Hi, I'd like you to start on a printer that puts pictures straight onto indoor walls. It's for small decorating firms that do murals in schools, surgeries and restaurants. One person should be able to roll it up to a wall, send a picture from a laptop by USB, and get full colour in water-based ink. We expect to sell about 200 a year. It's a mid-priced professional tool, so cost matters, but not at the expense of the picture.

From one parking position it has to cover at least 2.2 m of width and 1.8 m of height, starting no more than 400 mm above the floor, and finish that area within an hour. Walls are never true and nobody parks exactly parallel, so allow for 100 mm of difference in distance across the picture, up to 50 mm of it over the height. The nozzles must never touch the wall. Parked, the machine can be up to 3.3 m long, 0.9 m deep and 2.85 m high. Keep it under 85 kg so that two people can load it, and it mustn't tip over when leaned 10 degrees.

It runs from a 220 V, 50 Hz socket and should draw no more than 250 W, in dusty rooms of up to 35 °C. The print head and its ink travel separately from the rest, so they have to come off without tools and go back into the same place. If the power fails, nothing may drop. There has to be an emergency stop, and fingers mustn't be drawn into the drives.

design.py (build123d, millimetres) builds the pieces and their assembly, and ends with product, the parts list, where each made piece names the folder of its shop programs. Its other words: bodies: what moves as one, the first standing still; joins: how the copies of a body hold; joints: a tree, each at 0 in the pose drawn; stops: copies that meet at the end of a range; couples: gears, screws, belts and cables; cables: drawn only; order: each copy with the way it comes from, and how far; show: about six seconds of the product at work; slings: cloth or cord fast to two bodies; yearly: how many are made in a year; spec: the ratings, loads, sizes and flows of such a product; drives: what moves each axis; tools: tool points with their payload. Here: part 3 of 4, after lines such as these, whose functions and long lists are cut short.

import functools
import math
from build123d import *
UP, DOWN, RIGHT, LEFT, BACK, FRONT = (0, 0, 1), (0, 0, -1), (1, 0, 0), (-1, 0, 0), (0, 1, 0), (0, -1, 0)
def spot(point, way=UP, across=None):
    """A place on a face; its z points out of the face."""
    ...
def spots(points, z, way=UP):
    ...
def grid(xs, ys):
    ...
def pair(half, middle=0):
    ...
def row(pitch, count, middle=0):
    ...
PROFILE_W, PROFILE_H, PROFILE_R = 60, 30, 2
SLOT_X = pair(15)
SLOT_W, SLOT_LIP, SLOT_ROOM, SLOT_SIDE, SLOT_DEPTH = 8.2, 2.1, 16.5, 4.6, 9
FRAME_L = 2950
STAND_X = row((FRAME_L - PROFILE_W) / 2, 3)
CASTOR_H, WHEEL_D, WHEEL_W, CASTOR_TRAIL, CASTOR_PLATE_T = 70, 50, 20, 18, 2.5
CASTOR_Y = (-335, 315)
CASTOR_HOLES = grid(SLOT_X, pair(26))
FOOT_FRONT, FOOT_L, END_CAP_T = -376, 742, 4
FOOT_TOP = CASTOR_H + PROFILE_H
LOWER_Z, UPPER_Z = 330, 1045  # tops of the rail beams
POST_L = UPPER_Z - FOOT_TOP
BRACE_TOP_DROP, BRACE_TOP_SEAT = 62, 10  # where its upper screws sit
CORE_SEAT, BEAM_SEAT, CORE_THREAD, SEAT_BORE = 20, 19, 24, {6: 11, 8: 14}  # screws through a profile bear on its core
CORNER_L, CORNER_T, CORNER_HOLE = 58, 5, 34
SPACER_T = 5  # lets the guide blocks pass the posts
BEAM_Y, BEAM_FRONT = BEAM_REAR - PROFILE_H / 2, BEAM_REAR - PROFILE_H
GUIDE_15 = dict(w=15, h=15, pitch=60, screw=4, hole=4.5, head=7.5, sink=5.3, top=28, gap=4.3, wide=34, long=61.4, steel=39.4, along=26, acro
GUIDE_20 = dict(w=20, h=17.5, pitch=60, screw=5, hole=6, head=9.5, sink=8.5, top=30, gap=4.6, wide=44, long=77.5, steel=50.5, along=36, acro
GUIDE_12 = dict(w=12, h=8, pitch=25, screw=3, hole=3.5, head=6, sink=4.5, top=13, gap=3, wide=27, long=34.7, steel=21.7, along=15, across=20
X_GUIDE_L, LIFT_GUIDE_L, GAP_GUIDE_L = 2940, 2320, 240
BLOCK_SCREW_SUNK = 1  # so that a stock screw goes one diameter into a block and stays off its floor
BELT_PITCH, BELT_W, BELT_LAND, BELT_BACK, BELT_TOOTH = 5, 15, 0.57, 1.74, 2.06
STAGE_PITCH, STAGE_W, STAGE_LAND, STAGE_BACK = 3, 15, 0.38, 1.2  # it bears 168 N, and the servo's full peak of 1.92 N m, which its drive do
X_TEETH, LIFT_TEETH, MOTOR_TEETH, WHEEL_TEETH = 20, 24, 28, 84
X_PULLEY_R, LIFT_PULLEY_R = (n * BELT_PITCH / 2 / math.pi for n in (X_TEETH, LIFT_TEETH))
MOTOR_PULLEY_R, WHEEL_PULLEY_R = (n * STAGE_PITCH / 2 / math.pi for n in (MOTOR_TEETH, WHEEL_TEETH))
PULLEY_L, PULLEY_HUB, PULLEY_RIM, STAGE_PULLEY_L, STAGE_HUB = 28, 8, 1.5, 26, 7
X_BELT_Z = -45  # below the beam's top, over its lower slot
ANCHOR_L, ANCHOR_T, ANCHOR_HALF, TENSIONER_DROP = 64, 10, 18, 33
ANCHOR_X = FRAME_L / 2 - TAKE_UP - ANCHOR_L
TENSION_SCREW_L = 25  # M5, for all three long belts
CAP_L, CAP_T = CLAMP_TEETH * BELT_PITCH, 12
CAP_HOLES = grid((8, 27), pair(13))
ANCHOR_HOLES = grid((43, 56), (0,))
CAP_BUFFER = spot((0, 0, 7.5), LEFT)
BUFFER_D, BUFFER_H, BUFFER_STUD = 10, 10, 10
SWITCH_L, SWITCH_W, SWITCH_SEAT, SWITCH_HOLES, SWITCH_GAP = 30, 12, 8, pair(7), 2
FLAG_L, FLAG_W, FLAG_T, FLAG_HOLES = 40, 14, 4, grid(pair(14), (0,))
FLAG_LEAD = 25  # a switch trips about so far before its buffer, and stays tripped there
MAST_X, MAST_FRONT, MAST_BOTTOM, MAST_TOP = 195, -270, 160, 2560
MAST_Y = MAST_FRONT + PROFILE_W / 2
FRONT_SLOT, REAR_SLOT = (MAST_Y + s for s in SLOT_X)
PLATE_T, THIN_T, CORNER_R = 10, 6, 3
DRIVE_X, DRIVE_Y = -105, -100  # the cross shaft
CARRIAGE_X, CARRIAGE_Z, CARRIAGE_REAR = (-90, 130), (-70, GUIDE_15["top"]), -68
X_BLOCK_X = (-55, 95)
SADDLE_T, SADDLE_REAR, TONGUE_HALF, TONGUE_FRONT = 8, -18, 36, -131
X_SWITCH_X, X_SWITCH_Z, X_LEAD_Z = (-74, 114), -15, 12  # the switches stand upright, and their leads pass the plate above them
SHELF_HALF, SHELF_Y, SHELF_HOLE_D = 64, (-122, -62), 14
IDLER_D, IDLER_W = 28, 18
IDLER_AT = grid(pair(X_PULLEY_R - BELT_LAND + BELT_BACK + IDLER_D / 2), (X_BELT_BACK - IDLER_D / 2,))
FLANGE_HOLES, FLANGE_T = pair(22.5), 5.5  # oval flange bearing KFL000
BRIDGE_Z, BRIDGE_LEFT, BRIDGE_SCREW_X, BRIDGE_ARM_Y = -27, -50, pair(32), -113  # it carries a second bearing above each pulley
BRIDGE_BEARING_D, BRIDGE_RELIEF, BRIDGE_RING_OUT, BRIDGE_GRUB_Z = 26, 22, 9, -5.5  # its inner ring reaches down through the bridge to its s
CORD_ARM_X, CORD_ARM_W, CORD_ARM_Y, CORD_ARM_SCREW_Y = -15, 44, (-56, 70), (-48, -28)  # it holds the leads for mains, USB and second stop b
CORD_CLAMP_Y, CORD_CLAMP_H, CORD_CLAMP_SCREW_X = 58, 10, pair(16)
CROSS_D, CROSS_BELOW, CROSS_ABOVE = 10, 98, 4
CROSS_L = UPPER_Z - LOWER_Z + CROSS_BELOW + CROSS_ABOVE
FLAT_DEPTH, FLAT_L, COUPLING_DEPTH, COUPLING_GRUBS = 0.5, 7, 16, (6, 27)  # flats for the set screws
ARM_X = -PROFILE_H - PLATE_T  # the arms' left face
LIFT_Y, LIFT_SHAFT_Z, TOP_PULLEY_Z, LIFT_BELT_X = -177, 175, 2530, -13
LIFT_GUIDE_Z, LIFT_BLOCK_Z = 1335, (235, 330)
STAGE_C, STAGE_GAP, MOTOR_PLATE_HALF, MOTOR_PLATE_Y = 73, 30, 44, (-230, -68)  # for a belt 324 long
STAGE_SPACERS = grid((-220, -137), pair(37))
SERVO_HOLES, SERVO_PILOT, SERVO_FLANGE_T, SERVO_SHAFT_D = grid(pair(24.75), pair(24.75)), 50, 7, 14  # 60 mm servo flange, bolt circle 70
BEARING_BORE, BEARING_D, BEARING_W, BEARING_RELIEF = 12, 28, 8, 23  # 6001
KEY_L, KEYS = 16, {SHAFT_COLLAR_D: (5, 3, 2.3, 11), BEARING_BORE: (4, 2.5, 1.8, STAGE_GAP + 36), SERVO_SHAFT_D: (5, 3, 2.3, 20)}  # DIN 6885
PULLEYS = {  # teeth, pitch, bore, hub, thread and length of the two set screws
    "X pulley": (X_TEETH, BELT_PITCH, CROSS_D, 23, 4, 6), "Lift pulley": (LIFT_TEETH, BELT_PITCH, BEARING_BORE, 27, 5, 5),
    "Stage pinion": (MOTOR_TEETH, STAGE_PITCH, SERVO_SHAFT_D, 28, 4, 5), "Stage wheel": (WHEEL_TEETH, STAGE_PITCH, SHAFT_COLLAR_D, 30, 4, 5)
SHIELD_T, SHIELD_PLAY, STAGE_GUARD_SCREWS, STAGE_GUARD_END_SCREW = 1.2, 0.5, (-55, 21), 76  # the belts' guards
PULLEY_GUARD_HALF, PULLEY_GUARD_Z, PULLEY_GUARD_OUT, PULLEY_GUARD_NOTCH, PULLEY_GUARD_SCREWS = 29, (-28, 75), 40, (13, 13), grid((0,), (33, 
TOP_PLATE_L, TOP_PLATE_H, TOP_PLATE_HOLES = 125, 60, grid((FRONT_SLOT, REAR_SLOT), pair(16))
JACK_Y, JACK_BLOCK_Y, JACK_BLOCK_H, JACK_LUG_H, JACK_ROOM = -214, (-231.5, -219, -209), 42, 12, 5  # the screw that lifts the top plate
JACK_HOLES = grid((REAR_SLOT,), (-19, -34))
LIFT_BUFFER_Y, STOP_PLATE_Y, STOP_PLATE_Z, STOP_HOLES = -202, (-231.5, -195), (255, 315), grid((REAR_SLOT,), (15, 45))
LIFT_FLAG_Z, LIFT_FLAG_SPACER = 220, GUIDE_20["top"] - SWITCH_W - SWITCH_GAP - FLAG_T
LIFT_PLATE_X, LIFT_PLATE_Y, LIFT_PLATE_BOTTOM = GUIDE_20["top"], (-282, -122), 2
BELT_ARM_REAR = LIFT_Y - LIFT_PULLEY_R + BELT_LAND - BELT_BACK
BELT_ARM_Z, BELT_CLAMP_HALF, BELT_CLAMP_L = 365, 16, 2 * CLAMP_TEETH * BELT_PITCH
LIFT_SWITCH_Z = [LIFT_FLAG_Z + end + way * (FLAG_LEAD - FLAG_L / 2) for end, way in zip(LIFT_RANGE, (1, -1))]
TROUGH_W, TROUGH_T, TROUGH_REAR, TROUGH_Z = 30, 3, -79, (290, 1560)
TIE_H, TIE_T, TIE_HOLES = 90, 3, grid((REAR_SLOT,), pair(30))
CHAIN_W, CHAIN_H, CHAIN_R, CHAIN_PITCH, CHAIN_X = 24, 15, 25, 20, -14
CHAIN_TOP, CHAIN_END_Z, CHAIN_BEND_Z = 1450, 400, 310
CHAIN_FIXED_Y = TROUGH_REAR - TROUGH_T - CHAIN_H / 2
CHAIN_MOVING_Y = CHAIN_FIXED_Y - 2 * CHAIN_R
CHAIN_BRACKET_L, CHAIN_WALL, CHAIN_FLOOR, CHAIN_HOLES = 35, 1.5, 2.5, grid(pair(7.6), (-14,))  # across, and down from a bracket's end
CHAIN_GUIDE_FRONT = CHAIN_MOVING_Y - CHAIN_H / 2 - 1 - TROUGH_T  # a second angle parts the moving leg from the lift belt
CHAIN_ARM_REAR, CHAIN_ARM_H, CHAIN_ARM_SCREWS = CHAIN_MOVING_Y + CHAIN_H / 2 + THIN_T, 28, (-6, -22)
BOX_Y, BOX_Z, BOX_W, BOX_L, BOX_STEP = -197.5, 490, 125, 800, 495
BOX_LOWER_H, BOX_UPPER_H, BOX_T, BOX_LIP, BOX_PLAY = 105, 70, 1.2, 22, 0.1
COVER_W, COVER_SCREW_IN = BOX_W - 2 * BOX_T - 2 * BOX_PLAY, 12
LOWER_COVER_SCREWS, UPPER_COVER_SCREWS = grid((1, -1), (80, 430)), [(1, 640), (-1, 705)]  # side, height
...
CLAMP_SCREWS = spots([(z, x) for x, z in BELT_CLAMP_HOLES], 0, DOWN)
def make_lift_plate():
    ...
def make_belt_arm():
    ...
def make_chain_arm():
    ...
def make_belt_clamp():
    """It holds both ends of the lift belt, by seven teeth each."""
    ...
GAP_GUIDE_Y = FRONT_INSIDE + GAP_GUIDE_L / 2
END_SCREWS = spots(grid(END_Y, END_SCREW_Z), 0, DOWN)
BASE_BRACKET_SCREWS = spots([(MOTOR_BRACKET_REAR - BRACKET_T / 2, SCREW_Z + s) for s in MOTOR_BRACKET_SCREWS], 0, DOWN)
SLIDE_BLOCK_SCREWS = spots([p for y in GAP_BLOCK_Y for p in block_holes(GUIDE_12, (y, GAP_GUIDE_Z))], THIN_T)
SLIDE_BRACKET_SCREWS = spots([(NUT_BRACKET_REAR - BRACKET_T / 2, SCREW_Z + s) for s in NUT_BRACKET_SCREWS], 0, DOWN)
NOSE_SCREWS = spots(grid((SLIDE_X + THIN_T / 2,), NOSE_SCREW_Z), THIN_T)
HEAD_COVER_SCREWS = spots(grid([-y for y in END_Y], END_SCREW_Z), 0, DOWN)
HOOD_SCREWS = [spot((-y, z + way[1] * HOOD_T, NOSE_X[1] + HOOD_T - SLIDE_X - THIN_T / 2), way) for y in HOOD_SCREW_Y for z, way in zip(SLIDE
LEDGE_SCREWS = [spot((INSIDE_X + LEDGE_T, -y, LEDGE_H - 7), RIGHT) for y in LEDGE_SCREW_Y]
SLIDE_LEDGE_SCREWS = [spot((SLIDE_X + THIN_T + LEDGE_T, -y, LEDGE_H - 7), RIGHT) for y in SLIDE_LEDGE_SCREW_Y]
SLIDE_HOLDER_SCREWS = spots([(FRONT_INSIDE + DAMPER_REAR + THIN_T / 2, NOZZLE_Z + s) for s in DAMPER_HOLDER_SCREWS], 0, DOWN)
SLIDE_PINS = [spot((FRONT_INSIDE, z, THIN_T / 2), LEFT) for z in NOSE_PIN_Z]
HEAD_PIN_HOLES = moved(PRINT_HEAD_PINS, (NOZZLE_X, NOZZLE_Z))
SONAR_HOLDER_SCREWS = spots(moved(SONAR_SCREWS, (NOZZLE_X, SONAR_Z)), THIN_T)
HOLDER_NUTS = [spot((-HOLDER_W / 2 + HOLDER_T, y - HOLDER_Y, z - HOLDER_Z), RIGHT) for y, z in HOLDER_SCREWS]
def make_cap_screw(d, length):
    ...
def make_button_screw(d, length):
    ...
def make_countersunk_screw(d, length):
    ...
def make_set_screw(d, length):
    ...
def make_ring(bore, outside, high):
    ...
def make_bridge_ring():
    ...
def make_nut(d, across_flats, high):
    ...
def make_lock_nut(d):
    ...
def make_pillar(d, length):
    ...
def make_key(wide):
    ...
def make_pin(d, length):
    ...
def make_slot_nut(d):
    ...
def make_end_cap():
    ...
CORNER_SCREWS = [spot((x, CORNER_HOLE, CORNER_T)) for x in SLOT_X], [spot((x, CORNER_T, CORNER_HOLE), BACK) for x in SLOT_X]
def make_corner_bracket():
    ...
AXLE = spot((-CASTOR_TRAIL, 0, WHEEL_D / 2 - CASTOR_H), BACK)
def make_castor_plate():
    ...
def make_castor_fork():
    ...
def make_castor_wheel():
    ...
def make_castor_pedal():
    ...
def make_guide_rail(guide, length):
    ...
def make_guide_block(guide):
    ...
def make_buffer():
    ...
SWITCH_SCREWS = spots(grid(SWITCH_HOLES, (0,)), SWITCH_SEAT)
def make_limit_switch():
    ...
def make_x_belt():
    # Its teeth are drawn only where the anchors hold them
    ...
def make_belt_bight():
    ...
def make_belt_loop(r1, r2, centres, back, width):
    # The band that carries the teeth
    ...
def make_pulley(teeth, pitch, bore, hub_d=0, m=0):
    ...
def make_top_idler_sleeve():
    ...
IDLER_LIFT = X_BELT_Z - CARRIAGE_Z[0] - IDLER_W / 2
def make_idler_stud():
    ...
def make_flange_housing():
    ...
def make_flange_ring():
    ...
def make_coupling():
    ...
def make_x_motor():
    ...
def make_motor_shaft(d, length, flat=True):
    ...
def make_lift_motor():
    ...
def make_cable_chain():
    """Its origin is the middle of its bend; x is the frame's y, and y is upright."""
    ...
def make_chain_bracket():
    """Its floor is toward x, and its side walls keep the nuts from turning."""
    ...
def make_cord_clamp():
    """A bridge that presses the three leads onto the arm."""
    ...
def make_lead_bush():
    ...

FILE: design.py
def make_sonar():
    """Its origin is its face."""
    with BuildPart() as sonar:
        rod(SONAR_D, -48, 0)
        rod(8, -54, -48)
        bores(9, [spot((0, 0, 0))], 0.5)
    return sonar.part


FEELER_TIP = NOZZLE_OUT + FEELER_OUT


def make_touch_switch():
    """Its origin is on the head plate's front, where its collar bears."""
    with BuildPart() as switch:
        rod(FEELER_D, -22, 0)
        rod(FEELER_HEAD_D, 0, FEELER_TIP - 4)
        rod(6.1, 4, FEELER_TIP, mode=Mode.SUBTRACT)
        rod(7.1, 4, 5.5 + FEELER_TRAVEL, mode=Mode.SUBTRACT)
    return switch.part


def make_touch_plunger():
    with BuildPart() as plunger:
        rod(6, 4 + FEELER_TRAVEL, FEELER_TIP)
        fillet(plunger.edges().group_by(Axis.Z)[-1], 2.5)
        rod(7, 4 + FEELER_TRAVEL, 5.5 + FEELER_TRAVEL)
    return plunger.part


def make_nozzle_cap():
    """Its lip grips the nozzle block, and keeps a wet pad before the nozzles."""
    with BuildPart() as cap:
        with BuildSketch():
            RectangleRounded(NOZZLE_W + 2 * NOZZLE_CAP_WALL, NOZZLE_H + 2 * NOZZLE_CAP_WALL, 4)
        extrude(amount=NOZZLE_CAP_H)
        with BuildSketch(Plane.XY.offset(NOZZLE_CAP_H)):
            RectangleRounded(NOZZLE_W - 0.4, NOZZLE_H - 0.4, 2)
        extrude(amount=-5, mode=Mode.SUBTRACT)
        block(pair(NOZZLE_W / 2 - 2), pair(NOZZLE_H / 2 - 2), (5, NOZZLE_CAP_H), Mode.SUBTRACT)  # the pad's face
        rod(NOZZLE_CAP_STUD + 0.3, -10, 0)
    return cap.part


def make_ink_tank():
    with BuildPart() as tank:
        block(pair(TANK_W / 2), pair(TANK_T / 2), (0, TANK_H))
        fillet(tank.edges().filter_by(Axis.Z) + tank.edges().group_by(Axis.Z)[-1], 6)
        chamfer(tank.edges().group_by(Axis.Z)[0], 1.5)
        block(pair(TANK_W / 2 - 4), pair(TANK_T / 2 - 3), (3, TANK_H - 4), Mode.SUBTRACT)
        rod(14, TANK_H, TANK_H + 7, [(10, 0)])  # vented cap
        with Locations(spot(TANK_OUTLET, RIGHT)):  # the dip tube's nipple
            Cylinder(1.7, 4, align=(Align.CENTER, Align.CENTER, Align.MAX))
    return tank.part


# ---------------------------------------------------------------- where every copy goes, in the order of assembly
# Set screws, and all screws on the mast that have no lock nut, go in with medium threadlocker
PLACES, BODIES, JOINS, ORDER = {}, {"frame": []}, [], []
HERE = Location()


def place(piece, body, *places):
    """Lists copies of a piece on a body, and gives their names."""
    known = PLACES.setdefault(piece, [])
    names = [f"{piece}-{len(known) + k + 1}" for k in range(len(places))]
    known += places
    BODIES.setdefault(body, []).extend(names)
    return names


def outward(at):
    return tuple(round(v, 4) + 0.0 for v in Plane(at).z_dir)


def put(steps, names, way, travel=120):
    steps.append({"put": names, "from": way, "travel": travel})
    return names


def fit(steps, body, piece, places, way=None, travel=120):
    """Places copies and puts them in, each along its own axis unless a way is given."""
    names = place(piece, body, *places)
    for each in dict.fromkeys(way or outward(at) for at in places):
        put(steps, [name for name, at in zip(names, places) if (way or outward(at)) == each], each, travel)
    return names


def screw(steps, body, piece, at, seats):
    return fit(steps, body, f"{piece.split()[0]} screw {piece.split()[1]}", [at * s for s in seats], travel=int(piece.split("x")[-1]) + 15)


def slot_nuts(steps, way, travel):
    """The step at which all nuts of one profile are slid in from its end."""
    steps.append({"put": [], "from": way, "travel": travel})
    return steps[-1]


def bolt(steps, body, piece, at, seats, nuts, clamped):
    """Screws that go through so much material into slot nuts."""
    for seat in seats:
        plane = Plane(at * seat * Pos(0, 0, -clamped - SLOT_LIP))
        nuts["put"] += place(f"Slot nut {piece.split()[1][:2]}", body, spot(plane.origin, plane.z_dir, nuts["from"]))
    return screw(steps, body, piece, at, seats)


def group(steps, name, inner, way, travel=300):
    steps += [{"group": name, "steps": inner}, {"put": ["@" + name], "from": way, "travel": travel}]


def join(names, others, how):
    JOINS.extend([a, b, how] for a in names for b in others)


def side_plane(x, z):
    """For a plate that faces right, x from the mast's face: its x is the frame's y, its y is upright."""
    return spot((MAST_X + x, 0, z), RIGHT, BACK)


def front_plane(x, y, z):
    """For a plate that faces the front, with its rear face at y."""
    return spot((MAST_X + x, y, z), FRONT, RIGHT)


def grub(steps, body, at, z, tip, m=4, length=6, way=RIGHT):
    """A set screw whose tip stands so far from the axis."""
    screw(steps, body, f"Set M{m}x{length}", at, [spot(Vector(way) * (tip + length) + Vector(0, 0, z), way)])


def pulley_screws(steps, body, name, at):
    """One bears on the key or the flat, the other on the round."""
    _, pitch, bore, _, m, length = PULLEYS[name]
    first = bore / 2 + (KEYS[bore][0] - KEYS[bore][1] if bore in KEYS else -FLAT_DEPTH)
    for way, tip in ((RIGHT, first), (FRONT, bore / 2)):
        grub(steps, body, at, (PULLEY_HUB if pitch == BELT_PITCH else STAGE_HUB) / 2, tip, m, length, way)


JOINTS, COUPLES = [], []


def hinge(name, on, at):
    JOINTS.append({"name": name, "type": "hinge", "on": on, "moves": name, "at": tuple(at.position), "axis": outward(at)})


# Stands
for number, x in enumerate(STAND_X, 1):
    stand, steps = Pos(x, 0, FOOT_TOP), []
    foot = fit(steps, "frame", "Foot", [stand * FOOT_IN_STAND], UP)
    foot_nuts = slot_nuts(steps, FRONT, FOOT_L)
    fit(steps, "frame", "Post", [stand], UP)
    screw(steps, "frame", "Cap M8x40", stand, POST_FOOT_SCREWS)
    post_nuts = slot_nuts(steps, UP, POST_L)
    corner = stand * Pos(0, PROFILE_H / 2, 0)
    fit(steps, "frame", "Corner bracket", [corner], UP)
    for seats, nuts in zip(CORNER_SCREWS, (foot_nuts, post_nuts)):
        bolt(steps, "frame", "Cap M6x12", corner, seats, nuts, CORNER_T)
    fit(steps, "frame", "Brace", [stand * BRACE_IN_STAND], BACK, 400)
    screw(steps, "frame", "Cap M8x40", stand, BRACE_FOOT_SCREWS)
    bolt(steps, "frame", "Cap M6x16", stand, BRACE_TOP_SCREWS, post_nuts, BRACE_TOP_SEAT)
    for y, end in zip(CASTOR_Y, ("front", "rear")):
        at, swivel, wheel = Pos(x, y, CASTOR_H), f"{end} castor {number}", f"{end} wheel {number}"
        castor = place("Castor plate", "frame", at) + place("Castor fork", swivel, at) + place("Castor wheel", wheel, at * AXLE)
        put(steps, castor + (place("Castor pedal", swivel, at) if end == "front" else []), DOWN)
        hinge(swivel, "frame", at)
        hinge(wheel, swivel, at * AXLE)
        bolt(steps, "frame", "Button M6x10", at, spots(CASTOR_HOLES, -CASTOR_PLATE_T, DOWN), foot_nuts, CASTOR_PLATE_T)
    join(fit(steps, "frame", "End cap", [stand * FOOT_IN_STAND * Rot(180, 0, 0), stand * FOOT_IN_STAND * Pos(0, 0, FOOT_L)]), foot, "press")
    group(ORDER, f"stand {number}", steps, BACK)

# Rail beams, with their guides
BEAM_NUTS = {}

for level, seats in ((LOWER_Z, BEAM_SCREWS[:2]), (UPPER_Z, BEAM_SCREWS[2:])):
    fit(ORDER, "frame", "Rail spacer", [spot((x, -PROFILE_H / 2, level - PROFILE_W / 2), FRONT, RIGHT) for x in STAND_X])
    fit(ORDER, "frame", "Rail beam", [spot((-FRAME_L / 2, BEAM_Y, level - PROFILE_W / 2), RIGHT, UP)], FRONT)
    nuts = BEAM_NUTS[level] = slot_nuts(ORDER, RIGHT, FRAME_L)
    seats = [Pos(x, 0, FOOT_TOP) * s for x in STAND_X for s in seats]
    bolt(ORDER, "frame", "Cap M6x30", HERE, seats, nuts, BEAM_SEAT + SPACER_T)
    at, seat = Pos(0, BEAM_Y, level), GUIDE_15["h"] - GUIDE_15["sink"]
    fit(ORDER, "frame", "X guide rail", [at], FRONT)
    bolt(ORDER, "frame", "Cap M4x16", at, spots(grid(guide_holes(GUIDE_15, X_GUIDE_L), (0,)), seat), nuts, seat)
    fit(ORDER, "mast", "X guide block", [at * Pos(MAST_X + DRIVE_X + x, 0, 0) for x in X_BLOCK_X], RIGHT, FRAME_L / 2)


def carriage(level, arm_name):
    """Drive shelf, idlers, bearings, carriage plate, bridge and arm of one level."""
    steps, origin = [], Pos(MAST_X + DRIVE_X, 0, level)
    shelf, plate = origin * Pos(0, 0, CARRIAGE_Z[0] - PLATE_T), front_plane(DRIVE_X, CARRIAGE_REAR, level)
    fit(steps, "mast", "Drive shelf", [shelf])
    for x, y in IDLER_AT:
        at, name = shelf * Pos(x, y, PLATE_T), f"idler {len(PLACES.get('Idler stud', [])) + 1}"
        put(steps, place("Idler stud", "mast", at) + place("Idler roller", name, at * Pos(0, 0, IDLER_LIFT)), UP)
        hinge(name, "mast", at)
    bearing = shelf * spot((0, DRIVE_Y, 0), DOWN, RIGHT)
    put(steps, place("Flange bearing housing", "mast", bearing) + place("Flange bearing ring", "cross shaft", bearing * Rot(0, 0, 90)), DOWN)
    screw(steps, "mast", "Cap M5x12", bearing, spots(grid(FLANGE_HOLES, (0,)), FLANGE_T))
    fit(steps, "mast", "Carriage plate", [plate], UP)
    screw(steps, "mast", "Cap M5x20", shelf, SHELF_SCREWS)
    bridge = fit(steps, "mast", "Bearing bridge", [origin * Pos(0, 0, BRIDGE_Z)], FRONT)
    screw(steps, "mast", "Cap M5x20", plate, BRIDGE_SCREWS)
    above = origin * spot((0, DRIVE_Y, BRIDGE_Z + PLATE_T - BEARING_W), UP, FRONT)
    join(put(steps, place("Bridge bearing outer ring", "mast", above) + place("Bridge bearing inner ring", "cross shaft", above), UP)[:1], bridge, "press")
    fit(steps, "mast", arm_name, [side_plane(ARM_X, level)], FRONT)
    screw(steps, "mast", "Cap M5x20", plate, CARRIAGE_ARM_SCREWS)
    screw(steps, "mast", "Countersunk M5x20", side_plane(ARM_X, level), [ARM_BRIDGE_SCREW])
    return steps, origin, plate, (bearing * Rot(0, 0, 90), above)


# Lower carriage, with the lift drive
steps, lower, _, lower_rings = carriage(LOWER_Z, "Lower arm")
shaft = spot((MAST_X + ARM_X - STAGE_GAP, LIFT_Y, LIFT_SHAFT_Z), RIGHT, DOWN)
hinge("lift shaft", "mast", shaft)


def lift_bearing(z):
    return put(steps, place("Bearing outer ring", "mast", shaft * Pos(0, 0, z)) + place("Bearing inner ring", "lift shaft", shaft * Pos(0, 0, z)), LEFT)


def keyed(name, at, way):
    bore = PULLEYS[name][2]
    fit(steps, "lift shaft", f"Key {KEYS[bore][0]}x{KEY_L}", [shaft * key_seat(bore)], travel=15)
    fit(steps, "lift shaft", name, [at], way)
    pulley_screws(steps, "lift shaft", name, at)


fixed_bearing = lift_bearing(STAGE_GAP)
join(fixed_bearing[:1], ["Lower arm-1"], "press")
fit(steps, "lift shaft", "Lift shaft", [shaft], LEFT)
keyed("Stage wheel", shaft * Pos(0, 0, 1), LEFT)
join([fixed_bearing[1], lift_bearing(-BEARING_W)[1]], ["Lift shaft-1"], "press")
motor_plate, inner = side_plane(ARM_X - STAGE_GAP - PLATE_T, LIFT_SHAFT_Z), []
servo = motor_plate * Pos(*SERVO_AT, 0)
hinge("lift motor", "mast", servo)
fit(inner, "mast", "Lift motor plate", [motor_plate])
put(inner, place("Lift motor", "mast", servo) + place("Lift motor shaft", "lift motor", servo * Rot(0, 0, -90)), LEFT)
screw(inner, "mast", "Cap M5x25", servo, spots(SERVO_HOLES, -SERVO_FLANGE_T, DOWN))
for name, z in (("Washer M5", PLATE_T), ("Lock nut M5", PLATE_T + 1)):
    fit(inner, "mast", name, [servo * s for s in spots(SERVO_HOLES, z)], travel=30)
pinion = servo * Pos(0, 0, PLATE_T + 1) * Rot(0, 0, -90)
fit(inner, "lift motor", f"Key {KEYS[SERVO_SHAFT_D][0]}x{KEY_L}", [servo * Rot(0, 0, -90) * key_seat(SERVO_SHAFT_D)], travel=15)
fit(inner, "lift motor", "Stage pinion", [pinion], RIGHT)
pulley_screws(inner, "lift motor", "Stage pinion", pinion)
fit(steps, "mast", "Stage spacer", [motor_plate * s for s in spots(STAGE_SPACERS, PLATE_T + STAGE_GAP, DOWN)])
group(steps, "lift motor unit", inner, LEFT)
# The endless belt is hung on the wheel before the motor plate goes on, hooked over the pinion, and drawn tight by sliding the servo
steps.append({"put": place("Stage belt", "mast", motor_plate * Pos(LIFT_Y, 0, PLATE_T + 1 + (STAGE_HUB + STAGE_PULLEY_L) / 2)), "in_place": "wound"})
screw(steps, "mast", "Cap M5x16", motor_plate, spots(STAGE_SPACERS, 0, DOWN))
for at in STAGE_GUARDS:
    fit(steps, "mast", "Stage guard", [motor_plate * at], LEFT, 150)
    screw(steps, "mast", "Button M3x6", motor_plate * at, STAGE_GUARD_HOLES)
keyed("Lift pulley", spot((MAST_X + LIFT_BELT_X + (PULLEY_HUB + PULLEY_L) / 2, LIFT_Y, LIFT_SHAFT_Z), LEFT, DOWN), RIGHT)
at = lower * Pos(0, 0, CARRIAGE_Z[1])
fit(steps, "mast", "Saddle", [at])
screw(steps, "mast", "Cap M5x20", at, SADDLE_SCREWS)
group(ORDER, "lower carriage", steps, FRONT)
screw(ORDER, "mast", "Cap M4x12", at, SADDLE_BLOCK_SCREWS)

# Mast and upper carriage
at = Location((MAST_X - PROFILE_H / 2, MAST_Y, MAST_BOTTOM), (0, 0, 90))
mast = fit(ORDER, "mast", "Mast", [at], FRONT)
join(fit(ORDER, "mast", "Lead bush", [at * MAST_LEAD], travel=30), mast, "press")
mast_nuts = slot_nuts(ORDER, UP, MAST_TOP - MAST_BOTTOM)
bolt(ORDER, "mast", "Countersunk M6x16", side_plane(ARM_X, LOWER_Z), ARM_MAST_SCREWS, mast_nuts, PLATE_T)
steps, upper, plate, upper_rings = carriage(UPPER_Z, "Upper arm")
for x in X_SWITCH_X:
    at = plate * spot((x, X_SWITCH_Z, 0), DOWN, BACK)
    fit(steps, "mast", "Limit switch", [at])
    screw(steps, "mast", "Cap M4x16", at, SWITCH_SCREWS)
group(ORDER, "upper carriage", steps, LEFT)
bolt(ORDER, "mast", "Countersunk M6x16", side_plane(ARM_X, UPPER_Z), ARM_MAST_SCREWS, mast_nuts, PLATE_T)

# X drive
X_PULLEYS = [origin * spot((0, DRIVE_Y, X_BELT_Z - (PULLEY_HUB + PULLEY_L) / 2), UP, FRONT) for origin in (lower, upper)]
hinge("cross shaft", "mast", X_PULLEYS[0])
fit(ORDER, "cross shaft", "X pulley", X_PULLEYS, FRONT)
fit(ORDER, "cross shaft", "Cross shaft", [lower * spot((0, DRIVE_Y, -CROSS_BELOW), UP, FRONT)], UP, CROSS_L + 50)
for at in X_PULLEYS:
    pulley_screws(ORDER, "cross shaft", "X pulley", at)
for rings in (lower_rings, upper_rings):
    for at, z in zip(rings, (14.7, BRIDGE_GRUB_Z)):
        grub(ORDER, "cross shaft", at, z, CROSS_D / 2, length=4)
coupling, at, steps = upper * spot((0, DRIVE_Y, CROSS_ABOVE - COUPLING_DEPTH), UP, FRONT), upper * Pos(0, 0, CARRIAGE_Z[1]), []
fit(ORDER, "cross shaft", "Coupling", [coupling])
fit(steps, "mast", "Motor saddle", [at])
x_motor = at * spot((0, DRIVE_Y, SADDLE_T), DOWN, RIGHT)
put(steps, place("X motor", "mast", x_motor) + place("X motor shaft", "cross shaft", x_motor * Rot(0, 0, 90)), UP)
screw(steps, "mast", "Countersunk M5x16", at, X_MOTOR_SCREWS)
group(ORDER, "X motor unit", steps, UP)
screw(ORDER, "mast", "Cap M5x20", at, SADDLE_SCREWS)
screw(ORDER, "mast", "Cap M4x12", at, SADDLE_BLOCK_SCREWS)
for z, d in zip(COUPLING_GRUBS, (CROSS_D, 12)):
    grub(ORDER, "cross shaft", coupling, z, d / 2 - FLAT_DEPTH)
fit(ORDER, "mast", "Cord arm", [at * Pos(0, 0, SADDLE_T)])
screw(ORDER, "mast", "Button M5x12", at, lifted(CORD_ARM_SCREWS, SADDLE_T))
at *= Pos(CORD_ARM_X, CORD_CLAMP_Y, SADDLE_T + THIN_T)
fit(ORDER, "mast", "Cord clamp", [at])
screw(ORDER, "mast", "Cap M4x16", at, spots(grid(CORD_CLAMP_SCREW_X, (0,)), CORD_CLAMP_H))

# X belts, their anchors, buffers and switch flags
X_FREE = ANCHOR_X - BUFFER_H
X_RANGE = [-X_FREE - (MAST_X + DRIVE_X + CARRIAGE_X[0]), X_FREE - (MAST_X + DRIVE_X + CARRIAGE_X[1])]
for level, origin in ((LOWER_Z, lower), (UPPER_Z, upper)):
    ends = [spot((side[0] * ANCHOR_X, BEAM_FRONT, level + X_BELT_Z), FRONT, side) for side in (LEFT, RIGHT)]
    for at, name in zip(ends, ("Belt anchor", "Belt tensioner")):
        fit(ORDER, "frame", name, [at])
        bolt(ORDER, "frame", "Cap M5x16", at, spots(ANCHOR_HOLES, ANCHOR_T), BEAM_NUTS[level], ANCHOR_T)
    belt = place("X belt", "frame", Pos(0, BEAM_FRONT - ANCHOR_T, level + X_BELT_Z)) + place("X belt bight", "mast", origin * Pos(0, 0, X_BELT_Z))
    ORDER.append({"put": belt, "in_place": "threaded"})
    for at, name in zip(lifted(ends, ANCHOR_T + BELT_BACK), ("Anchor cap", "Tensioner cap")):
        fit(ORDER, "frame", name, [at])
        screw(ORDER, "frame", "Cap M4x20", at, spots(CAP_HOLES, CAP_T))
        fit(ORDER, "frame", "Buffer", [at * CAP_BUFFER], travel=30)
    at = spot((FRAME_L / 2, BEAM_Y, level - PROFILE_W / 2), RIGHT, UP)
    fit(ORDER, "frame", "Draw plate", [at])
    screw(ORDER, "frame", "Button M8x20", at, spots(grid(SLOT_X, (0,)), THIN_T))
    fit(ORDER, "frame", "Tension screw", [at * DRAW_SCREW], travel=40)
    at = origin * spot((0, SHELF_Y[0] - SHIELD_T, 0), BACK, RIGHT)
    fit(ORDER, "mast", "Nip guard", [at], FRONT, 60)
    screw(ORDER, "mast", "Button M3x6", at, NIP_GUARD_SCREWS)
for x in pair(X_FREE - FLAG_LEAD):
    at = spot((x, BEAM_FRONT, UPPER_Z + X_SWITCH_Z), FRONT, RIGHT)
    fit(ORDER, "frame", "Switch flag", [at])
    bolt(ORDER, "frame", "Countersunk M4x10", at, spots(FLAG_HOLES, FLAG_T), BEAM_NUTS[UPPER_Z], FLAG_T)

# Lift guide, stops, top idler
at, seat = spot((MAST_X, FRONT_SLOT, LIFT_GUIDE_Z), RIGHT, UP), GUIDE_20["h"] - GUIDE_20["sink"]
fit(ORDER, "mast", "Lift guide rail", [at])
bolt(ORDER, "mast", "Cap M5x16", at, spots(grid(guide_holes(GUIDE_20, LIFT_GUIDE_L), (0,)), seat), mast_nuts, seat)
fit(ORDER, "carriage", "Lift guide block", [at * Pos(z - LIFT_GUIDE_Z, 0, 0) for z in LIFT_BLOCK_Z], UP, MAST_TOP)
for z in LIFT_SWITCH_Z:
    at = spot((MAST_X, REAR_SLOT, z), RIGHT, UP)
    fit(ORDER, "mast", "Limit switch", [at])
    bolt(ORDER, "mast", "Cap M4x16", at, SWITCH_SCREWS, mast_nuts, SWITCH_SEAT)
at = side_plane(0, STOP_PLATE_Z[0])
fit(ORDER, "mast", "Stop plate", [at])
bolt(ORDER, "mast", "Countersunk M5x16", at, spots(STOP_HOLES, PLATE_T), mast_nuts, PLATE_T)
bottom_buffer = fit(ORDER, "mast", "Buffer", [at * BOTTOM_BUFFER], travel=30)
at = side_plane(0, TOP_PULLEY_Z - TOP_PLATE_H / 2 - JACK_ROOM)
fit(ORDER, "mast", "Jack block", [at])
bolt(ORDER, "mast", "Countersunk M4x16", at, spots(JACK_HOLES, PLATE_T), mast_nuts, PLATE_T)
fit(ORDER, "mast", "Tension screw", [at * spot((JACK_Y, JACK_ROOM - TENSION_SCREW_L, PLATE_T / 2), FRONT)], travel=40)
at = side_plane(0, TOP_PULLEY_Z)
fit(ORDER, "mast", "Top plate", [at])
bolt(ORDER, "mast", "Button M6x16", at, spots(TOP_PLATE_HOLES, PLATE_T), mast_nuts, PLATE_T)
top_buffer = fit(ORDER, "mast", "Buffer", [at * TOP_BUFFER], travel=30)
idler = spot((MAST_X + LIFT_BELT_X + (PULLEY_HUB + PULLEY_L) / 2, LIFT_Y, TOP_PULLEY_Z), LEFT, DOWN)
hinge("top idler", "mast", idler)
put(ORDER, place("Top idler sleeve", "mast", idler) + place("Top idler", "top idler", idler), LEFT)
fit(ORDER, "mast", "Washer M8", [at * Pos(LIFT_Y, 0, PLATE_T)], travel=20)
screw(ORDER, "mast", "Button M8x50", at, spots([(LIFT_Y, 0)], PLATE_T + 1.6))
fit(ORDER, "mast", "Lock nut M8", [idler * Pos(0, 0, PULLEY_L + 3)], travel=30)

# Lift belt, its guard, and the lift carriage. The belt is an open length whose ends meet in the clamp; it is drawn closed
ORDER.append({"put": place("Lift belt", "mast", spot((MAST_X + LIFT_BELT_X, LIFT_Y, LIFT_SHAFT_Z), RIGHT, UP)), "in_place": "threaded"})
at = spot((MAST_X - PROFILE_H + PULLEY_GUARD_OUT + SHIELD_T, LIFT_Y, LIFT_SHAFT_Z), LEFT, FRONT)
fit(ORDER, "mast", "Guard spacer", [at * s for s in spots(PULLEY_GUARD_SCREWS, SHIELD_T + PULLEY_GUARD_OUT, DOWN)])
fit(ORDER, "mast", "Pulley guard", [at], RIGHT)
screw(ORDER, "mast", "Button M4x8", at, spots(PULLEY_GUARD_SCREWS, 0, DOWN))
lift_plate, belt_arm = side_plane(LIFT_PLATE_X, HEAD_Z), front_plane(LIFT_BELT_X, BELT_ARM_REAR, BELT_ARM_Z)
steps, at = [], spot((MAST_X + LIFT_PLATE_X - LIFT_FLAG_SPACER, REAR_SLOT, LIFT_FLAG_Z), LEFT, UP)
fit(steps, "carriage", "Lift plate", [lift_plate])
join(fit(steps, "carriage", "Dowel", [lift_plate * s for s in spots(DOWEL_HOLES, 0)], travel=30), ["Lift plate-1"], "press")
fit(steps, "carriage", "Belt arm", [belt_arm], LEFT)
screw(steps, "carriage", "Countersunk M5x16", lift_plate, LIFT_ARM_SCREWS)
fit(steps, "carriage", "Flag spacer", [at * s for s in spots(FLAG_HOLES, -LIFT_FLAG_SPACER)], travel=30)
fit(steps, "carriage", "Switch flag", [at])
screw(steps, "carriage", "Countersunk M4x20", at, spots(FLAG_HOLES, FLAG_T))
group(ORDER, "lift carriage", steps, RIGHT)
screw(ORDER, "carriage", "Countersunk M5x10", lift_plate, lifted(LIFT_BLOCK_SCREWS, -BLOCK_SCREW_SUNK))
at = spot((MAST_X + LIFT_BELT_X, BELT_ARM_REAR + BELT_BACK + THIN_T, BELT_ARM_Z), FRONT, UP)
fit(ORDER, "carriage", "Belt clamp", [at], UP)
screw(ORDER, "carriage", "Cap M4x16", at, CLAMP_SCREWS)

# Cable chain
at, trough = side_plane(-PROFILE_H - TIE_T, TIE_Z), spot((MAST_X - PROFILE_H, TROUGH_REAR, TROUGH_Z[0]), UP, FRONT)
fit(ORDER, "mast", "Tie plate", [at], LEFT)
bolt(ORDER, "mast", "Button M6x10", at, spots(TIE_HOLES, 0, DOWN), mast_nuts, TIE_T)
for name, at, seats in (("Chain trough", trough, TROUGH_SCREWS), ("Chain guide", Pos(MAST_X - PROFILE_H, CHAIN_GUIDE_FRONT, TROUGH_Z[0]), CHAIN_GUIDE_SCREWS)):
    fit(ORDER, "mast", name, [at], RIGHT if seats is TROUGH_SCREWS else UP, 1400)
    screw(ORDER, "mast", "Countersunk M3x8", at, seats[:-2])
    screw(ORDER, "mast", "Countersunk M3x6", at, seats[-2:])
chain = place("Cable chain", "mast", side_plane(CHAIN_X, CHAIN_BEND_Z) * Pos(CHAIN_FIXED_Y - CHAIN_R, 0, 0))
ORDER.append({"put": chain, "in_place": "threaded"})


def chain_bracket(steps, body, y, z):
    at = side_plane(CHAIN_X, z) * Pos(y, 0, 0)
    join(fit(steps, body, "Chain bracket", [at], UP, 60), chain, "snap")
    fit(steps, body, "Nut M3", [at * spot((CHAIN_H / 2 - CHAIN_FLOOR, down, across), LEFT, BACK) for across, down in CHAIN_HOLES], travel=20)


chain_bracket(ORDER, "mast", CHAIN_FIXED_Y, CHAIN_TOP)
screw(ORDER, "mast", "Button M3x8", trough, CHAIN_FIXED_SCREWS)
steps, at = [], front_plane(CHAIN_X, CHAIN_ARM_REAR, CHAIN_END_Z)
fit(steps, "carriage", "Chain arm", [at])
chain_bracket(steps, "carriage", CHAIN_MOVING_Y, CHAIN_END_Z)
screw(steps, "carriage", "Cap M3x12", at, spots(CHAIN_HOLES, 0, DOWN))
group(ORDER, "chain end", steps, UP, 60)
screw(ORDER, "carriage", "Countersunk M3x12", lift_plate, LIFT_CHAIN_SCREWS)

# Control box
BOX = spot((MAST_X + ARM_X, BOX_Y, BOX_Z), LEFT, FRONT)
CONSOLE = BOX * CONSOLE_ON_BOX
RINGS = {}  # where each earth lead begins and ends


def earth_stud(steps, sheet, at, **rings):
    """Its place is on the sheet's outer face; each ring terminal is given with its angle."""
    join(fit(steps, "mast", "Earth stud", [at], outward(at * Rot(180, 0, 0)), 20), sheet, "press")
    at *= Pos(0, 0, BOX_T)
    for name, high in (("Serrated washer M4", SERRATED_T[4]), ("Nut M4", NUT_M4_H)):
        fit(steps, "mast", name, [at], travel=20)
        at *= Pos(0, 0, high)
    for name, turn in rings.items():
        fit(steps, "mast", "Ring terminal", [at * Rot(0, 0, turn)], travel=20)
        RINGS[name] = tuple((BOX.inverse() * at * Rot(0, 0, turn) * Pos(RING_NECK, 0, RING_WIRE_Z)).position)
        at *= Pos(0, 0, RING_T)
    fit(steps, "mast", "Lock nut M4", [at], travel=20)


steps = []
box = fit(steps, "mast", "Control box", [BOX])
join(fit(steps, "mast", "Clinch nut M4", [BOX * s for s in spots(sum(UNIT_HOLES.values(), []), 0, DOWN)], travel=20), box, "press")
join(fit(steps, "mast", "Clinch nut M4", [CONSOLE * s for s in spots(CONSOLE_BOX_HOLES, -BOX_T, DOWN)], travel=10), box, "press")
join(fit(steps, "mast", "Standoff", [BOX * s for s in spots(BOARD_HOLES, 0)], RIGHT, 20), box, "press")
for name, at in EARTH_STUDS.items():
    earth_stud(steps, box, BOX * Pos(*at, 0), **{name: 180})
earth_stud(steps, box, BOX * Pos(EARTH_X, EARTH_Y["bond"], 0), to_lower=-90, to_upper=90)
fit(ORDER, "mast", "Box spacer", [BOX * s for s in spots(BOX_MAST_HOLES, -PLATE_T)], travel=30)
group(ORDER, "box shell", steps, LEFT)
bolt(ORDER, "mast", "Button M6x18", BOX, spots(BOX_MAST_HOLES, BOX_T), mast_nuts, BOX_T + PLATE_T)
fit(ORDER, "mast", "Serrated washer M5", [BOX * s for s in spots(BOX_ARM_HOLES, BOX_T)], travel=20)  # they bite through the paint, and earth the mast
screw(ORDER, "mast", "Button M5x10", BOX, spots(BOX_ARM_HOLES, BOX_T + SERRATED_T[5]))
for name, (middle, *_) in UNITS.items():
    fit(ORDER, "mast", name, [BOX * Pos(*middle, BOX_T)])
    screw(ORDER, "mast", "Button M4x6", BOX, spots(UNIT_HOLES[name], BOX_T + LUG_T))
for name, middle in (("Interface board", IO_BOARD_AT), ("Main board", MAIN_BOARD_AT)):
    fit(ORDER, "mast", name, [BOX * Pos(*middle, STANDOFF_H)])
screw(ORDER, "mast", "Button M3x6", BOX, spots(BOARD_HOLES, STANDOFF_H + BOARD_T))
fit(ORDER, "mast", "Fan", [BOX * FAN_AT * Pos(0, 0, -BOX_T - FAN_T)], LEFT)
fit(ORDER, "mast", "Fan filter", [BOX * FAN_AT], travel=60)
screw(ORDER, "mast", "Button M4x35", BOX * FAN_AT, spots(FAN_HOLES, FILTER_SEAT))
fit(ORDER, "mast", "Nut M4", [BOX * FAN_AT * s for s in spots(FAN_HOLES, -BOX_T - FAN_T, DOWN)], travel=20)
for name, (at, _) in GLANDS.items():
    join(fit(ORDER, "mast", name, [BOX * at], travel=6), box, "snap")
for name, screws, high in (("Lower cover", LOWER_COVER_SCREWS, BOX_LOWER_H), ("Upper cover", UPPER_COVER_SCREWS, BOX_UPPER_H)):
    steps, at = [], BOX * spot((0, 0, high), DOWN, LEFT)
    cover = fit(steps, "mast", name, [at])
    earth_stud(steps, cover, at * Pos(-EARTH_X, EARTH_Y[name], 0), **{name: 90})
    nuts = [BOX * spot((side * (COVER_W / 2 - BOX_T), y, high - COVER_SCREW_IN), (-side, 0, 0)) for side, y in screws]
    join(fit(steps, "mast", "Clinch nut M4", nuts, travel=20), cover, "press")
    group(ORDER, name.lower() + " with nuts", steps, LEFT)
screw(ORDER, "mast", "Button M4x6", BOX, COVER_SCREWS)

# Console
join(fit(ORDER, "mast", "Grommet", [CONSOLE * s for s in spots(CONSOLE_WAYS, 0)], travel=6), box, "snap")
steps = []
back = fit(steps, "mast", "Console back", [CONSOLE])
join(fit(steps, "mast", "Clinch nut M4", [CONSOLE * s * Rot(180, 0, 0) for s in console_screws(CONSOLE_BACK_HALF - BOX_T)], travel=20), back, "press")
group(ORDER, "console back with nuts", steps, BACK)
fit(ORDER, "mast", "Serrated washer M4", [CONSOLE * s for s in spots(CONSOLE_BOX_HOLES, BOX_T)], travel=20)
screw(ORDER, "mast", "Button M4x6", CONSOLE, spots(CONSOLE_BOX_HOLES, BOX_T + SERRATED_T[4]))
steps = []
console = fit(steps, "mast", "Console", [CONSOLE * CONSOLE_SHELL])
join(fit(steps, "mast", "Clinch nut M3", [CONSOLE * INLET_AT * s for s in spots(INLET_HOLES, -BOX_T, DOWN)], travel=10), console, "press")
earth_stud(steps, console, CONSOLE * spot((*CONSOLE_STUD, CONSOLE_D), DOWN, BACK), console=0)
for name, at in (("Start button", START_AT), ("USB socket", USB_AT), ("Stop socket", STOP_SOCKET_AT)):
    fit(steps, "mast", name, [CONSOLE * at], travel=30)
    fit(steps, "mast", "Nut M16", [CONSOLE * at * spot((0, 0, -BOX_T), DOWN)], travel=30)
fit(steps, "mast", "Mains inlet", [CONSOLE * INLET_AT], travel=40)
screw(steps, "mast", "Button M3x6", CONSOLE * INLET_AT, spots(INLET_HOLES, 3))
fit(steps, "mast", "Stop button", [CONSOLE * STOP_AT], travel=20)
fit(steps, "mast", "Stop contacts", [CONSOLE * STOP_AT], FRONT, 40)
group(ORDER, "console", steps, BACK)
screw(ORDER, "mast", "Button M4x6", CONSOLE, console_screws(CONSOLE_H / 2))

# Head box, built aside and docked on the lift plate
head, base, slide = [], side_plane(BASE_X, HEAD_Z), side_plane(SLIDE_X, HEAD_Z)
fit(head, "carriage", "Head base", [base])
at = base * Pos(GAP_GUIDE_Y, GAP_GUIDE_Z, THIN_T)
fit(head, "carriage", "Gap guide rail", [at])
screw(head, "carriage", "Cap M3x8", at, spots(grid(guide_holes(GUIDE_12, GAP_GUIDE_L), (0,)), GUIDE_12["h"] - GUIDE_12["sink"]))
fit(head, "head", "Gap guide block", [base * Pos(y, GAP_GUIDE_Z, THIN_T) for y in GAP_BLOCK_Y], BACK, 160)
at = base * Pos(*GAP_SWITCH_AT, THIN_T)
fit(head, "carriage", "Limit switch", [at])
screw(head, "carriage", "Cap M4x12", at, SWITCH_SCREWS)
ledge = spot((MAST_X, 0, HEAD_Z + LEDGE_TOP), DOWN, RIGHT)
fit(head, "carriage", "Tube ledge", [ledge], RIGHT)
screw(head, "carriage", "Button M3x6", ledge, LEDGE_SCREWS)
steps, nut = [], front_plane(SCREW_X, NUT_BRACKET_REAR, HEAD_Z + SCREW_Z)
fit(steps, "head", "Slide plate", [slide])
fit(steps, "head", "Nut bracket", [nut], RIGHT)
fit(steps, "head", "Damper holder", [front_plane(0, FRONT_INSIDE + DAMPER_REAR + THIN_T, HEAD_Z + NOZZLE_Z)], RIGHT)

screw(steps, "head", "Countersunk M3x12", slide, SLIDE_BRACKET_SCREWS + SLIDE_HOLDER_SCREWS)
join(fit(steps, "head", "Pin", [slide * s for s in lifted(SLIDE_PINS, -PIN_L / 2 - 1)], travel=20), ["Slide plate-1"], "press")
group(head, "slide", steps, RIGHT)
screw(head, "head", "Countersunk M3x8", slide, lifted(SLIDE_BLOCK_SCREWS, -BLOCK_SCREW_SUNK))
steps, gap_motor = [], front_plane(SCREW_X, MOTOR_BRACKET_REAR, HEAD_Z + SCREW_Z)
hinge("gap screw", "carriage", gap_motor)
put(steps, place("Gap motor", "carriage", gap_motor) + place("Gap screw", "gap screw", gap_motor), BACK)
fit(steps, "carriage", "Gap motor bracket", [gap_motor], FRONT, SCREW_L + 20)
screw(steps, "carriage", "Cap M3x12", gap_motor, spots(NEMA17_HOLES, BRACKET_T))
fit(steps, "head", "Lead nut", [nut], FRONT, SCREW_L)
group(head, "gap drive", steps, BACK)
screw(head, "carriage", "Countersunk M4x16", base, BASE_BRACKET_SCREWS)
screw(head, "head", "Cap M3x12", nut, spots(NUT_HOLES, BRACKET_T))
at = spot((MAST_X, 0, HEAD_Z + SLIDE_LEDGE_TOP), DOWN, RIGHT)
fit(head, "head", "Slide ledge", [at], RIGHT)
screw(head, "head", "Button M3x6", at, SLIDE_LEDGE_SCREWS)
at = slide * Pos(*HEAD_BOARD_AT, THIN_T + HEAD_BOARD_LIFT)
fit(head, "head", "Board spacer", [at * s for s in spots(HEAD_BOARD_HOLES, -HEAD_BOARD_LIFT)], travel=30)
fit(head, "head", "Thermal pad", [slide * Pos(*HEAD_BOARD_AT, THIN_T)], travel=30)
fit(head, "head", "Head board", [at])
screw(head, "head", "Cap M3x12", at, spots(HEAD_BOARD_HOLES, BOARD_T))
steps, nose = [], front_plane(0, FRONT_INSIDE, HEAD_Z)
fit(steps, "head", "Head plate", [nose])
join(fit(steps, "head", "Pin", [nose * s for s in spots(HEAD_PIN_HOLES, THIN_T, DOWN)], travel=20), ["Head plate-1"], "press")
at = nose * Pos(NOZZLE_X, SONAR_Z, -PLATE_T)
fit(steps, "head", "Sonar holder", [at], BACK)
screw(steps, "head", "Countersunk M3x12", nose, SONAR_HOLDER_SCREWS)
fit(steps, "head", "Sonar", [at * Pos(0, 0, PLATE_T - SONAR_BACK)], BACK)
fit(steps, "head", "Nut M12", [at * Rot(180, 0, 0)], travel=60)
at = nose * Pos(NOZZLE_X, FEELER_Z, THIN_T)
put(steps, place("Touch switch", "head", at) + place("Touch plunger", "plunger", at), FRONT)
JOINTS.append({"name": "plunger", "type": "slide", "on": "head", "moves": "plunger", "at": tuple(at.position), "axis": BACK, "range": [0, FEELER_TRAVEL], "holds_by": "load"})
fit(steps, "head", "Nut M8", [at * spot((0, 0, -THIN_T), DOWN, RIGHT)], travel=30)
at = nose * Pos(NOZZLE_X, NOZZLE_Z, 0)
print_head = fit(steps, "head", "Print head", [at], BACK)
screw(steps, "head", "Cap M3x8", at, spots(PRINT_HEAD_HOLES, -4, DOWN))
fit(steps, "head", "Wall guard", [at * Pos(0, 0, THIN_T)])
screw(steps, "head", "Cap M3x8", at, spots(GUARD_SCREWS, THIN_T + GUARD_SEAT))
join(fit(steps, "head", "Damper", [nose * Pos(x, NOZZLE_Z, 0) for x in DAMPER_X], BACK), print_head, "press")
group(head, "nose", steps, FRONT)
screw(head, "head", "Cap M3x12", nose, NOSE_SCREWS)
for body, holder, y, z in (("carriage", "Tube ledge-1", LEDGE_TIE_Y, LEDGE_TOP), ("head", "Slide ledge-1", SLIDE_TIE_Y, SLIDE_LEDGE_TOP)):
    tie = place("Cable tie", body, Pos(MAST_X + LANES_X, y, HEAD_Z + z))
    head.append({"put": tie, "in_place": "tied"})
    join(tie, [holder], "tie")
at = spot((MAST_X + NOSE_X[1] + HOOD_T, 0, HEAD_Z), LEFT, FRONT)
fit(head, "head", "Hood", [at], RIGHT)
screw(head, "head", "Button M3x6", at, HOOD_SCREWS)
for name, y, way in zip(("Front plate", "Rear plate"), END_Y, (FRONT, BACK)):
    fit(head, "carriage", name, [front_plane(0, y + THIN_T / 2, HEAD_Z)], way)
screw(head, "carriage", "Countersunk M3x10", base, END_SCREWS)
steps, at = [], spot((MAST_X + HEAD_RIGHT, 0, HEAD_Z), LEFT, FRONT)
cover = fit(steps, "carriage", "Head cover", [at])
join(fit(steps, "carriage", "Window", [at * Pos(-WINDOW_AT[0], WINDOW_AT[1], HEAD_T)]), cover, "glue")
SOCKET, TUBE_HOLE = (Pos(MAST_X + x, y, HEAD_Z + HEAD_H) for x, y in (SOCKET_AT, TUBE_HOLE_AT))
fit(steps, "carriage", "Head socket", [SOCKET], travel=30)
fit(steps, "carriage", "Nut M16", [SOCKET * spot((0, 0, -HEAD_T), DOWN, BACK)], travel=20)
join(fit(steps, "carriage", "Grommet", [TUBE_HOLE], travel=6), cover, "snap")
group(head, "head cover with window", steps, RIGHT)
screw(head, "carriage", "Button M3x6", at, HEAD_COVER_SCREWS)
steps, holder = [], Pos(MAST_X + INSIDE_X + HOLDER_W / 2, HOLDER_Y, HEAD_Z + HOLDER_Z)
fit(steps, "carriage", "Ink holder", [holder])
join(fit(steps, "carriage", "Clinch nut M3", [holder * s for s in HOLDER_NUTS], travel=20), ["Ink holder-1"], "press")
group(head, "ink holder with nuts", steps, UP)
screw(head, "carriage", "Countersunk M3x10", base, spots(HOLDER_SCREWS, 0, DOWN))
group(ORDER, "head box", head, RIGHT)
fit(ORDER, "carriage", "Thumb screw", [base * s for s in spots(THUMB_HOLES, THIN_T)], travel=25)
join(fit(ORDER, "carriage", "Nozzle cap", [base * spot((*NOZZLE_CAP_AT, 0), DOWN, RIGHT)], travel=30), ["Head base-1"], "press")
TANKS = [holder * Pos(1, y, HOLDER_T) for y in row(TANK_PITCH, len(INKS))]
for ink, at in zip(INKS, TANKS):
    join(fit(ORDER, "carriage", f"{ink} tank", [at]), ["Ink holder-1"], "rests")
GAP_RANGE = [SLIDE_REAR - (MOTOR_BRACKET_REAR - BRACKET_T), GAP_BLOCK_Y[1] - GUIDE_12["long"] / 2 - FRONT_INSIDE]


def copies(piece, shape):
    return [at * shape for at in PLACES[piece]]


if __name__ == "__main__":
    assembly = Compound(children=[
        *copies("Foot", make_foot()),  # Foot
        *copies("Post", make_post()),  # Post
        *copies("Cap screw M8x40", make_cap_screw(8, 40)),  # Cap screw M8x40
        *copies("Corner bracket", make_corner_bracket()),  # Corner bracket
        *copies("Slot nut M6", make_slot_nut(6)),  # Slot nut M6
        *copies("Cap screw M6x12", make_cap_screw(6, 12)),  # Cap screw M6x12
        *copies("Brace", make_brace()),  # Brace
        *copies("Cap screw M6x16", make_cap_screw(6, 16)),  # Cap screw M6x16
        *copies("Castor plate", make_castor_plate()),  # Castor plate
        *copies("Castor fork", make_castor_fork()),  # Castor fork
        *copies("Castor wheel", make_castor_wheel()),  # Castor wheel
        *copies("Castor pedal", make_castor_pedal()),  # Castor pedal
        *copies("Button screw M6x10", make_button_screw(6, 10)),  # Button screw M6x10
        *copies("End cap", make_end_cap()),  # End cap
        *copies("Rail spacer", make_rail_spacer()),  # Rail spacer
        *copies("Rail beam", make_rail_beam()),  # Rail beam
        *copies("Cap screw M6x30", make_cap_screw(6, 30)),  # Cap screw M6x30
        *copies("X guide rail", make_guide_rail(GUIDE_15, X_GUIDE_L)),  # X guide rail
        *copies("Slot nut M4", make_slot_nut(4)),  # Slot nut M4
        *copies("Cap screw M4x16", make_cap_screw(4, 16)),  # Cap screw M4x16
        *copies("X guide block", make_guide_block(GUIDE_15)),  # X guide block
        *copies("Drive shelf", make_drive_shelf()),  # Drive shelf
        *copies("Idler stud", make_idler_stud()),  # Idler stud
        *copies("Idler roller", make_ring(8.1, IDLER_D, IDLER_W)),  # Idler roller
        *copies("Flange bearing housing", make_flange_housing()),  # Flange bearing housing
        *copies("Flange bearing ring", make_flange_ring()),  # Flange bearing ring
        *copies("Cap screw M5x12", make_cap_screw(5, 12)),  # Cap screw M5x12
        *copies("Carriage plate", make_carriage_plate()),  # Carriage plate
        *copies("Cap screw M5x20", make_cap_screw(5, 20)),  # Cap screw M5x20
        *copies("Bearing bridge", make_bearing_bridge()),  # Bearing bridge
        *copies("Bridge bearing outer ring", make_ring(15.3, BRIDGE_BEARING_D, BEARING_W)),  # Bridge bearing outer ring
        *copies("Bridge bearing inner ring", make_bridge_ring()),  # Bridge bearing inner ring
        *copies("Countersunk screw M5x20", make_countersunk_screw(5, 20)),  # Countersunk screw M5x20
        *copies("Lower arm", make_lower_arm()),  # Lower arm
        *copies("Bearing outer ring", make_ring(17.3, BEARING_D, BEARING_W)),  # Bearing outer ring
        *copies("Bearing inner ring", make_ring(BEARING_BORE, 17.1, BEARING_W)),  # Bearing inner ring
        *copies("Lift shaft", make_lift_shaft()),  # Lift shaft
        *copies("Key 5x16", make_key(5)),  # Key 5x16
        *copies("Stage wheel", make_pulley(*PULLEYS["Stage wheel"][:5])),  # Stage wheel
        *copies("Set screw M4x5", make_set_screw(4, 5)),  # Set screw M4x5
        *copies("Lift motor plate", make_lift_motor_plate()),  # Lift motor plate
        *copies("Lift motor", make_lift_motor()),  # Lift motor
        *copies("Lift motor shaft", make_motor_shaft(14, 30)),  # Lift motor shaft
        *copies("Cap screw M5x25", make_cap_screw(5, 25)),  # Cap screw M5x25
        *copies("Washer M5", make_ring(5.3, 10, 1)),  # Washer M5
        *copies("Lock nut M5", make_lock_nut(5)),  # Lock nut M5
        *copies("Stage pinion", make_pulley(*PULLEYS["Stage pinion"][:5])),  # Stage pinion
        *copies("Set screw M4x6", make_set_screw(4, 6)),  # Set screw M4x6
        *copies("Stage spacer", make_pillar(5, STAGE_GAP)),  # Stage spacer
        *copies("Stage belt", make_belt_loop(WHEEL_PULLEY_R - STAGE_LAND, MOTOR_PULLEY_R - STAGE_LAND, STAGE_C, STAGE_BACK, STAGE_W)),  # Stage belt
        *copies("Stage guard", make_stage_guard()),  # Stage guard
        *copies("Button screw M3x6", make_button_screw(3, 6)),  # Button screw M3x6
        *copies("Key 4x16", make_key(4)),  # Key 4x16
        *copies("Lift pulley", make_pulley(*PULLEYS["Lift pulley"][:5])),  # Lift pulley
        *copies("Set screw M5x5", make_set_screw(5, 5)),  # Set screw M5x5
        *copies("Saddle", make_saddle()),  # Saddle
        *copies("Cap screw M4x12", make_cap_screw(4, 12)),  # Cap screw M4x12
        *copies("Mast", make_mast()),  # Mast
        *copies("Lead bush", make_lead_bush()),  # Lead bush
        *copies("Countersunk screw M6x16", make_countersunk_screw(6, 16)),  # Countersunk screw M6x16
        *copies("Upper arm", make_upper_arm()),  # Upper arm
        *copies("Limit switch", make_limit_switch()),  # Limit switch
        *copies("X pulley", make_pulley(*PULLEYS["X pulley"][:5])),  # X pulley
        *copies("Cross shaft", make_cross_shaft()),  # Cross shaft
        *copies("Set screw M4x4", make_set_screw(4, 4)),  # Set screw M4x4
        *copies("Coupling", make_coupling()),  # Coupling
        *copies("Motor saddle", make_motor_saddle()),  # Motor saddle
        *copies("X motor", make_x_motor()),  # X motor
        *copies("X motor shaft", make_motor_shaft(12, 30)),  # X motor shaft
        *copies("Countersunk screw M5x16", make_countersunk_screw(5, 16)),  # Countersunk screw M5x16
        *copies("Cord arm", make_cord_arm()),  # Cord arm
        *copies("Button screw M5x12", make_button_screw(5, 12)),  # Button screw M5x12
        *copies("Cord clamp", make_cord_clamp()),  # Cord clamp
        *copies("Belt anchor", make_belt_anchor()),  # Belt anchor
        *copies("Slot nut M5", make_slot_nut(5)),  # Slot nut M5
        *copies("Cap screw M5x16", make_cap_screw(5, 16)),  # Cap screw M5x16
        *copies("Belt tensioner", make_belt_tensioner()),  # Belt tensioner
        *copies("X belt", make_x_belt()),  # X belt
        *copies("X belt bight", make_belt_bight()),  # X belt bight
        *copies("Anchor cap", make_belt_cap()),  # Anchor cap
        *copies("Cap screw M4x20", make_cap_screw(4, 20)),  # Cap screw M4x20
        *copies("Buffer", make_buffer()),  # Buffer
        *copies("Tensioner cap", make_belt_cap()),  # Tensioner cap
        *copies("Draw plate", make_draw_plate()),  # Draw plate
        *copies("Tension screw", make_cap_screw(5, TENSION_SCREW_L)),  # Tension screw
        *copies("Button screw M8x20", make_button_screw(8, 20)),  # Button screw M8x20
        *copies("Nip guard", make_nip_guard()),  # Nip guard
        *copies("Switch flag", make_switch_flag()),  # Switch flag
        *copies("Countersunk screw M4x10", make_countersunk_screw(4, 10)),  # Countersunk screw M4x10
        *copies("Lift guide rail", make_guide_rail(GUIDE_20, LIFT_GUIDE_L)),  # Lift guide rail
        *copies("Lift guide block", make_guide_block(GUIDE_20)),  # Lift guide block
        *copies("Stop plate", make_stop_plate()),  # Stop plate
        *copies("Jack block", make_jack_block()),  # Jack block
        *copies("Top plate", make_top_plate()),  # Top plate
        *copies("Button screw M6x16", make_button_screw(6, 16)),  # Button screw M6x16
        *copies("Top idler sleeve", make_top_idler_sleeve()),  # Top idler sleeve
        *copies("Top idler", make_pulley(LIFT_TEETH, BELT_PITCH, 14.1)),  # Top idler
        *copies("Washer M8", make_ring(8.4, 16, 1.6)),  # Washer M8
        *copies("Button screw M8x50", make_button_screw(8, 50)),  # Button screw M8x50
        *copies("Lock nut M8", make_lock_nut(8)),  # Lock nut M8
        *copies("Lift belt", make_belt_loop(LIFT_PULLEY_R - BELT_LAND, LIFT_PULLEY_R - BELT_LAND, TOP_PULLEY_Z - LIFT_SHAFT_Z, BELT_BACK, BELT_W)),  # Lift belt
        *copies("Guard spacer", make_pillar(4, PULLEY_GUARD_OUT)),  # Guard spacer
        *copies("Pulley guard", make_pulley_guard()),  # Pulley guard
        *copies("Button screw M4x8", make_button_screw(4, 8)),  # Button screw M4x8
        *copies("Lift plate", make_lift_plate()),  # Lift plate
        *copies("Dowel", make_pin(DOWEL_D, 12)),  # Dowel
        *copies("Belt arm", make_belt_arm()),  # Belt arm
        *copies("Flag spacer", make_ring(4.3, 8, LIFT_FLAG_SPACER)),  # Flag spacer
        *copies("Countersunk screw M4x20", make_countersunk_screw(4, 20)),  # Countersunk screw M4x20
        *copies("Countersunk screw M5x10", make_countersunk_screw(5, 10)),  # Countersunk screw M5x10
        *copies("Belt clamp", make_belt_clamp()),  # Belt clamp
        *copies("Tie plate", make_tie_plate()),  # Tie plate
        *copies("Chain trough", make_chain_trough()),  # Chain trough
        *copies("Chain guide", make_chain_guide()),  # Chain guide
        *copies("Countersunk screw M3x8", make_countersunk_screw(3, 8)),  # Countersunk screw M3x8
        *copies("Countersunk screw M3x6", make_countersunk_screw(3, 6)),  # Countersunk screw M3x6
        *copies("Cable chain", make_cable_chain()),  # Cable chain
        *copies("Chain bracket", make_chain_bracket()),  # Chain bracket
        *copies("Nut M3", make_nut(3, 5.5, 2.4)),  # Nut M3

        *copies("Button screw M3x8", make_button_screw(3, 8)),  # Button screw M3x8
        *copies("Chain arm", make_chain_arm()),  # Chain arm
        *copies("Cap screw M3x12", make_cap_screw(3, 12)),  # Cap screw M3x12
        *copies("Countersunk screw M3x12", make_countersunk_screw(3, 12)),  # Countersunk screw M3x12
        *copies("Control box", make_control_box()),  # Control box
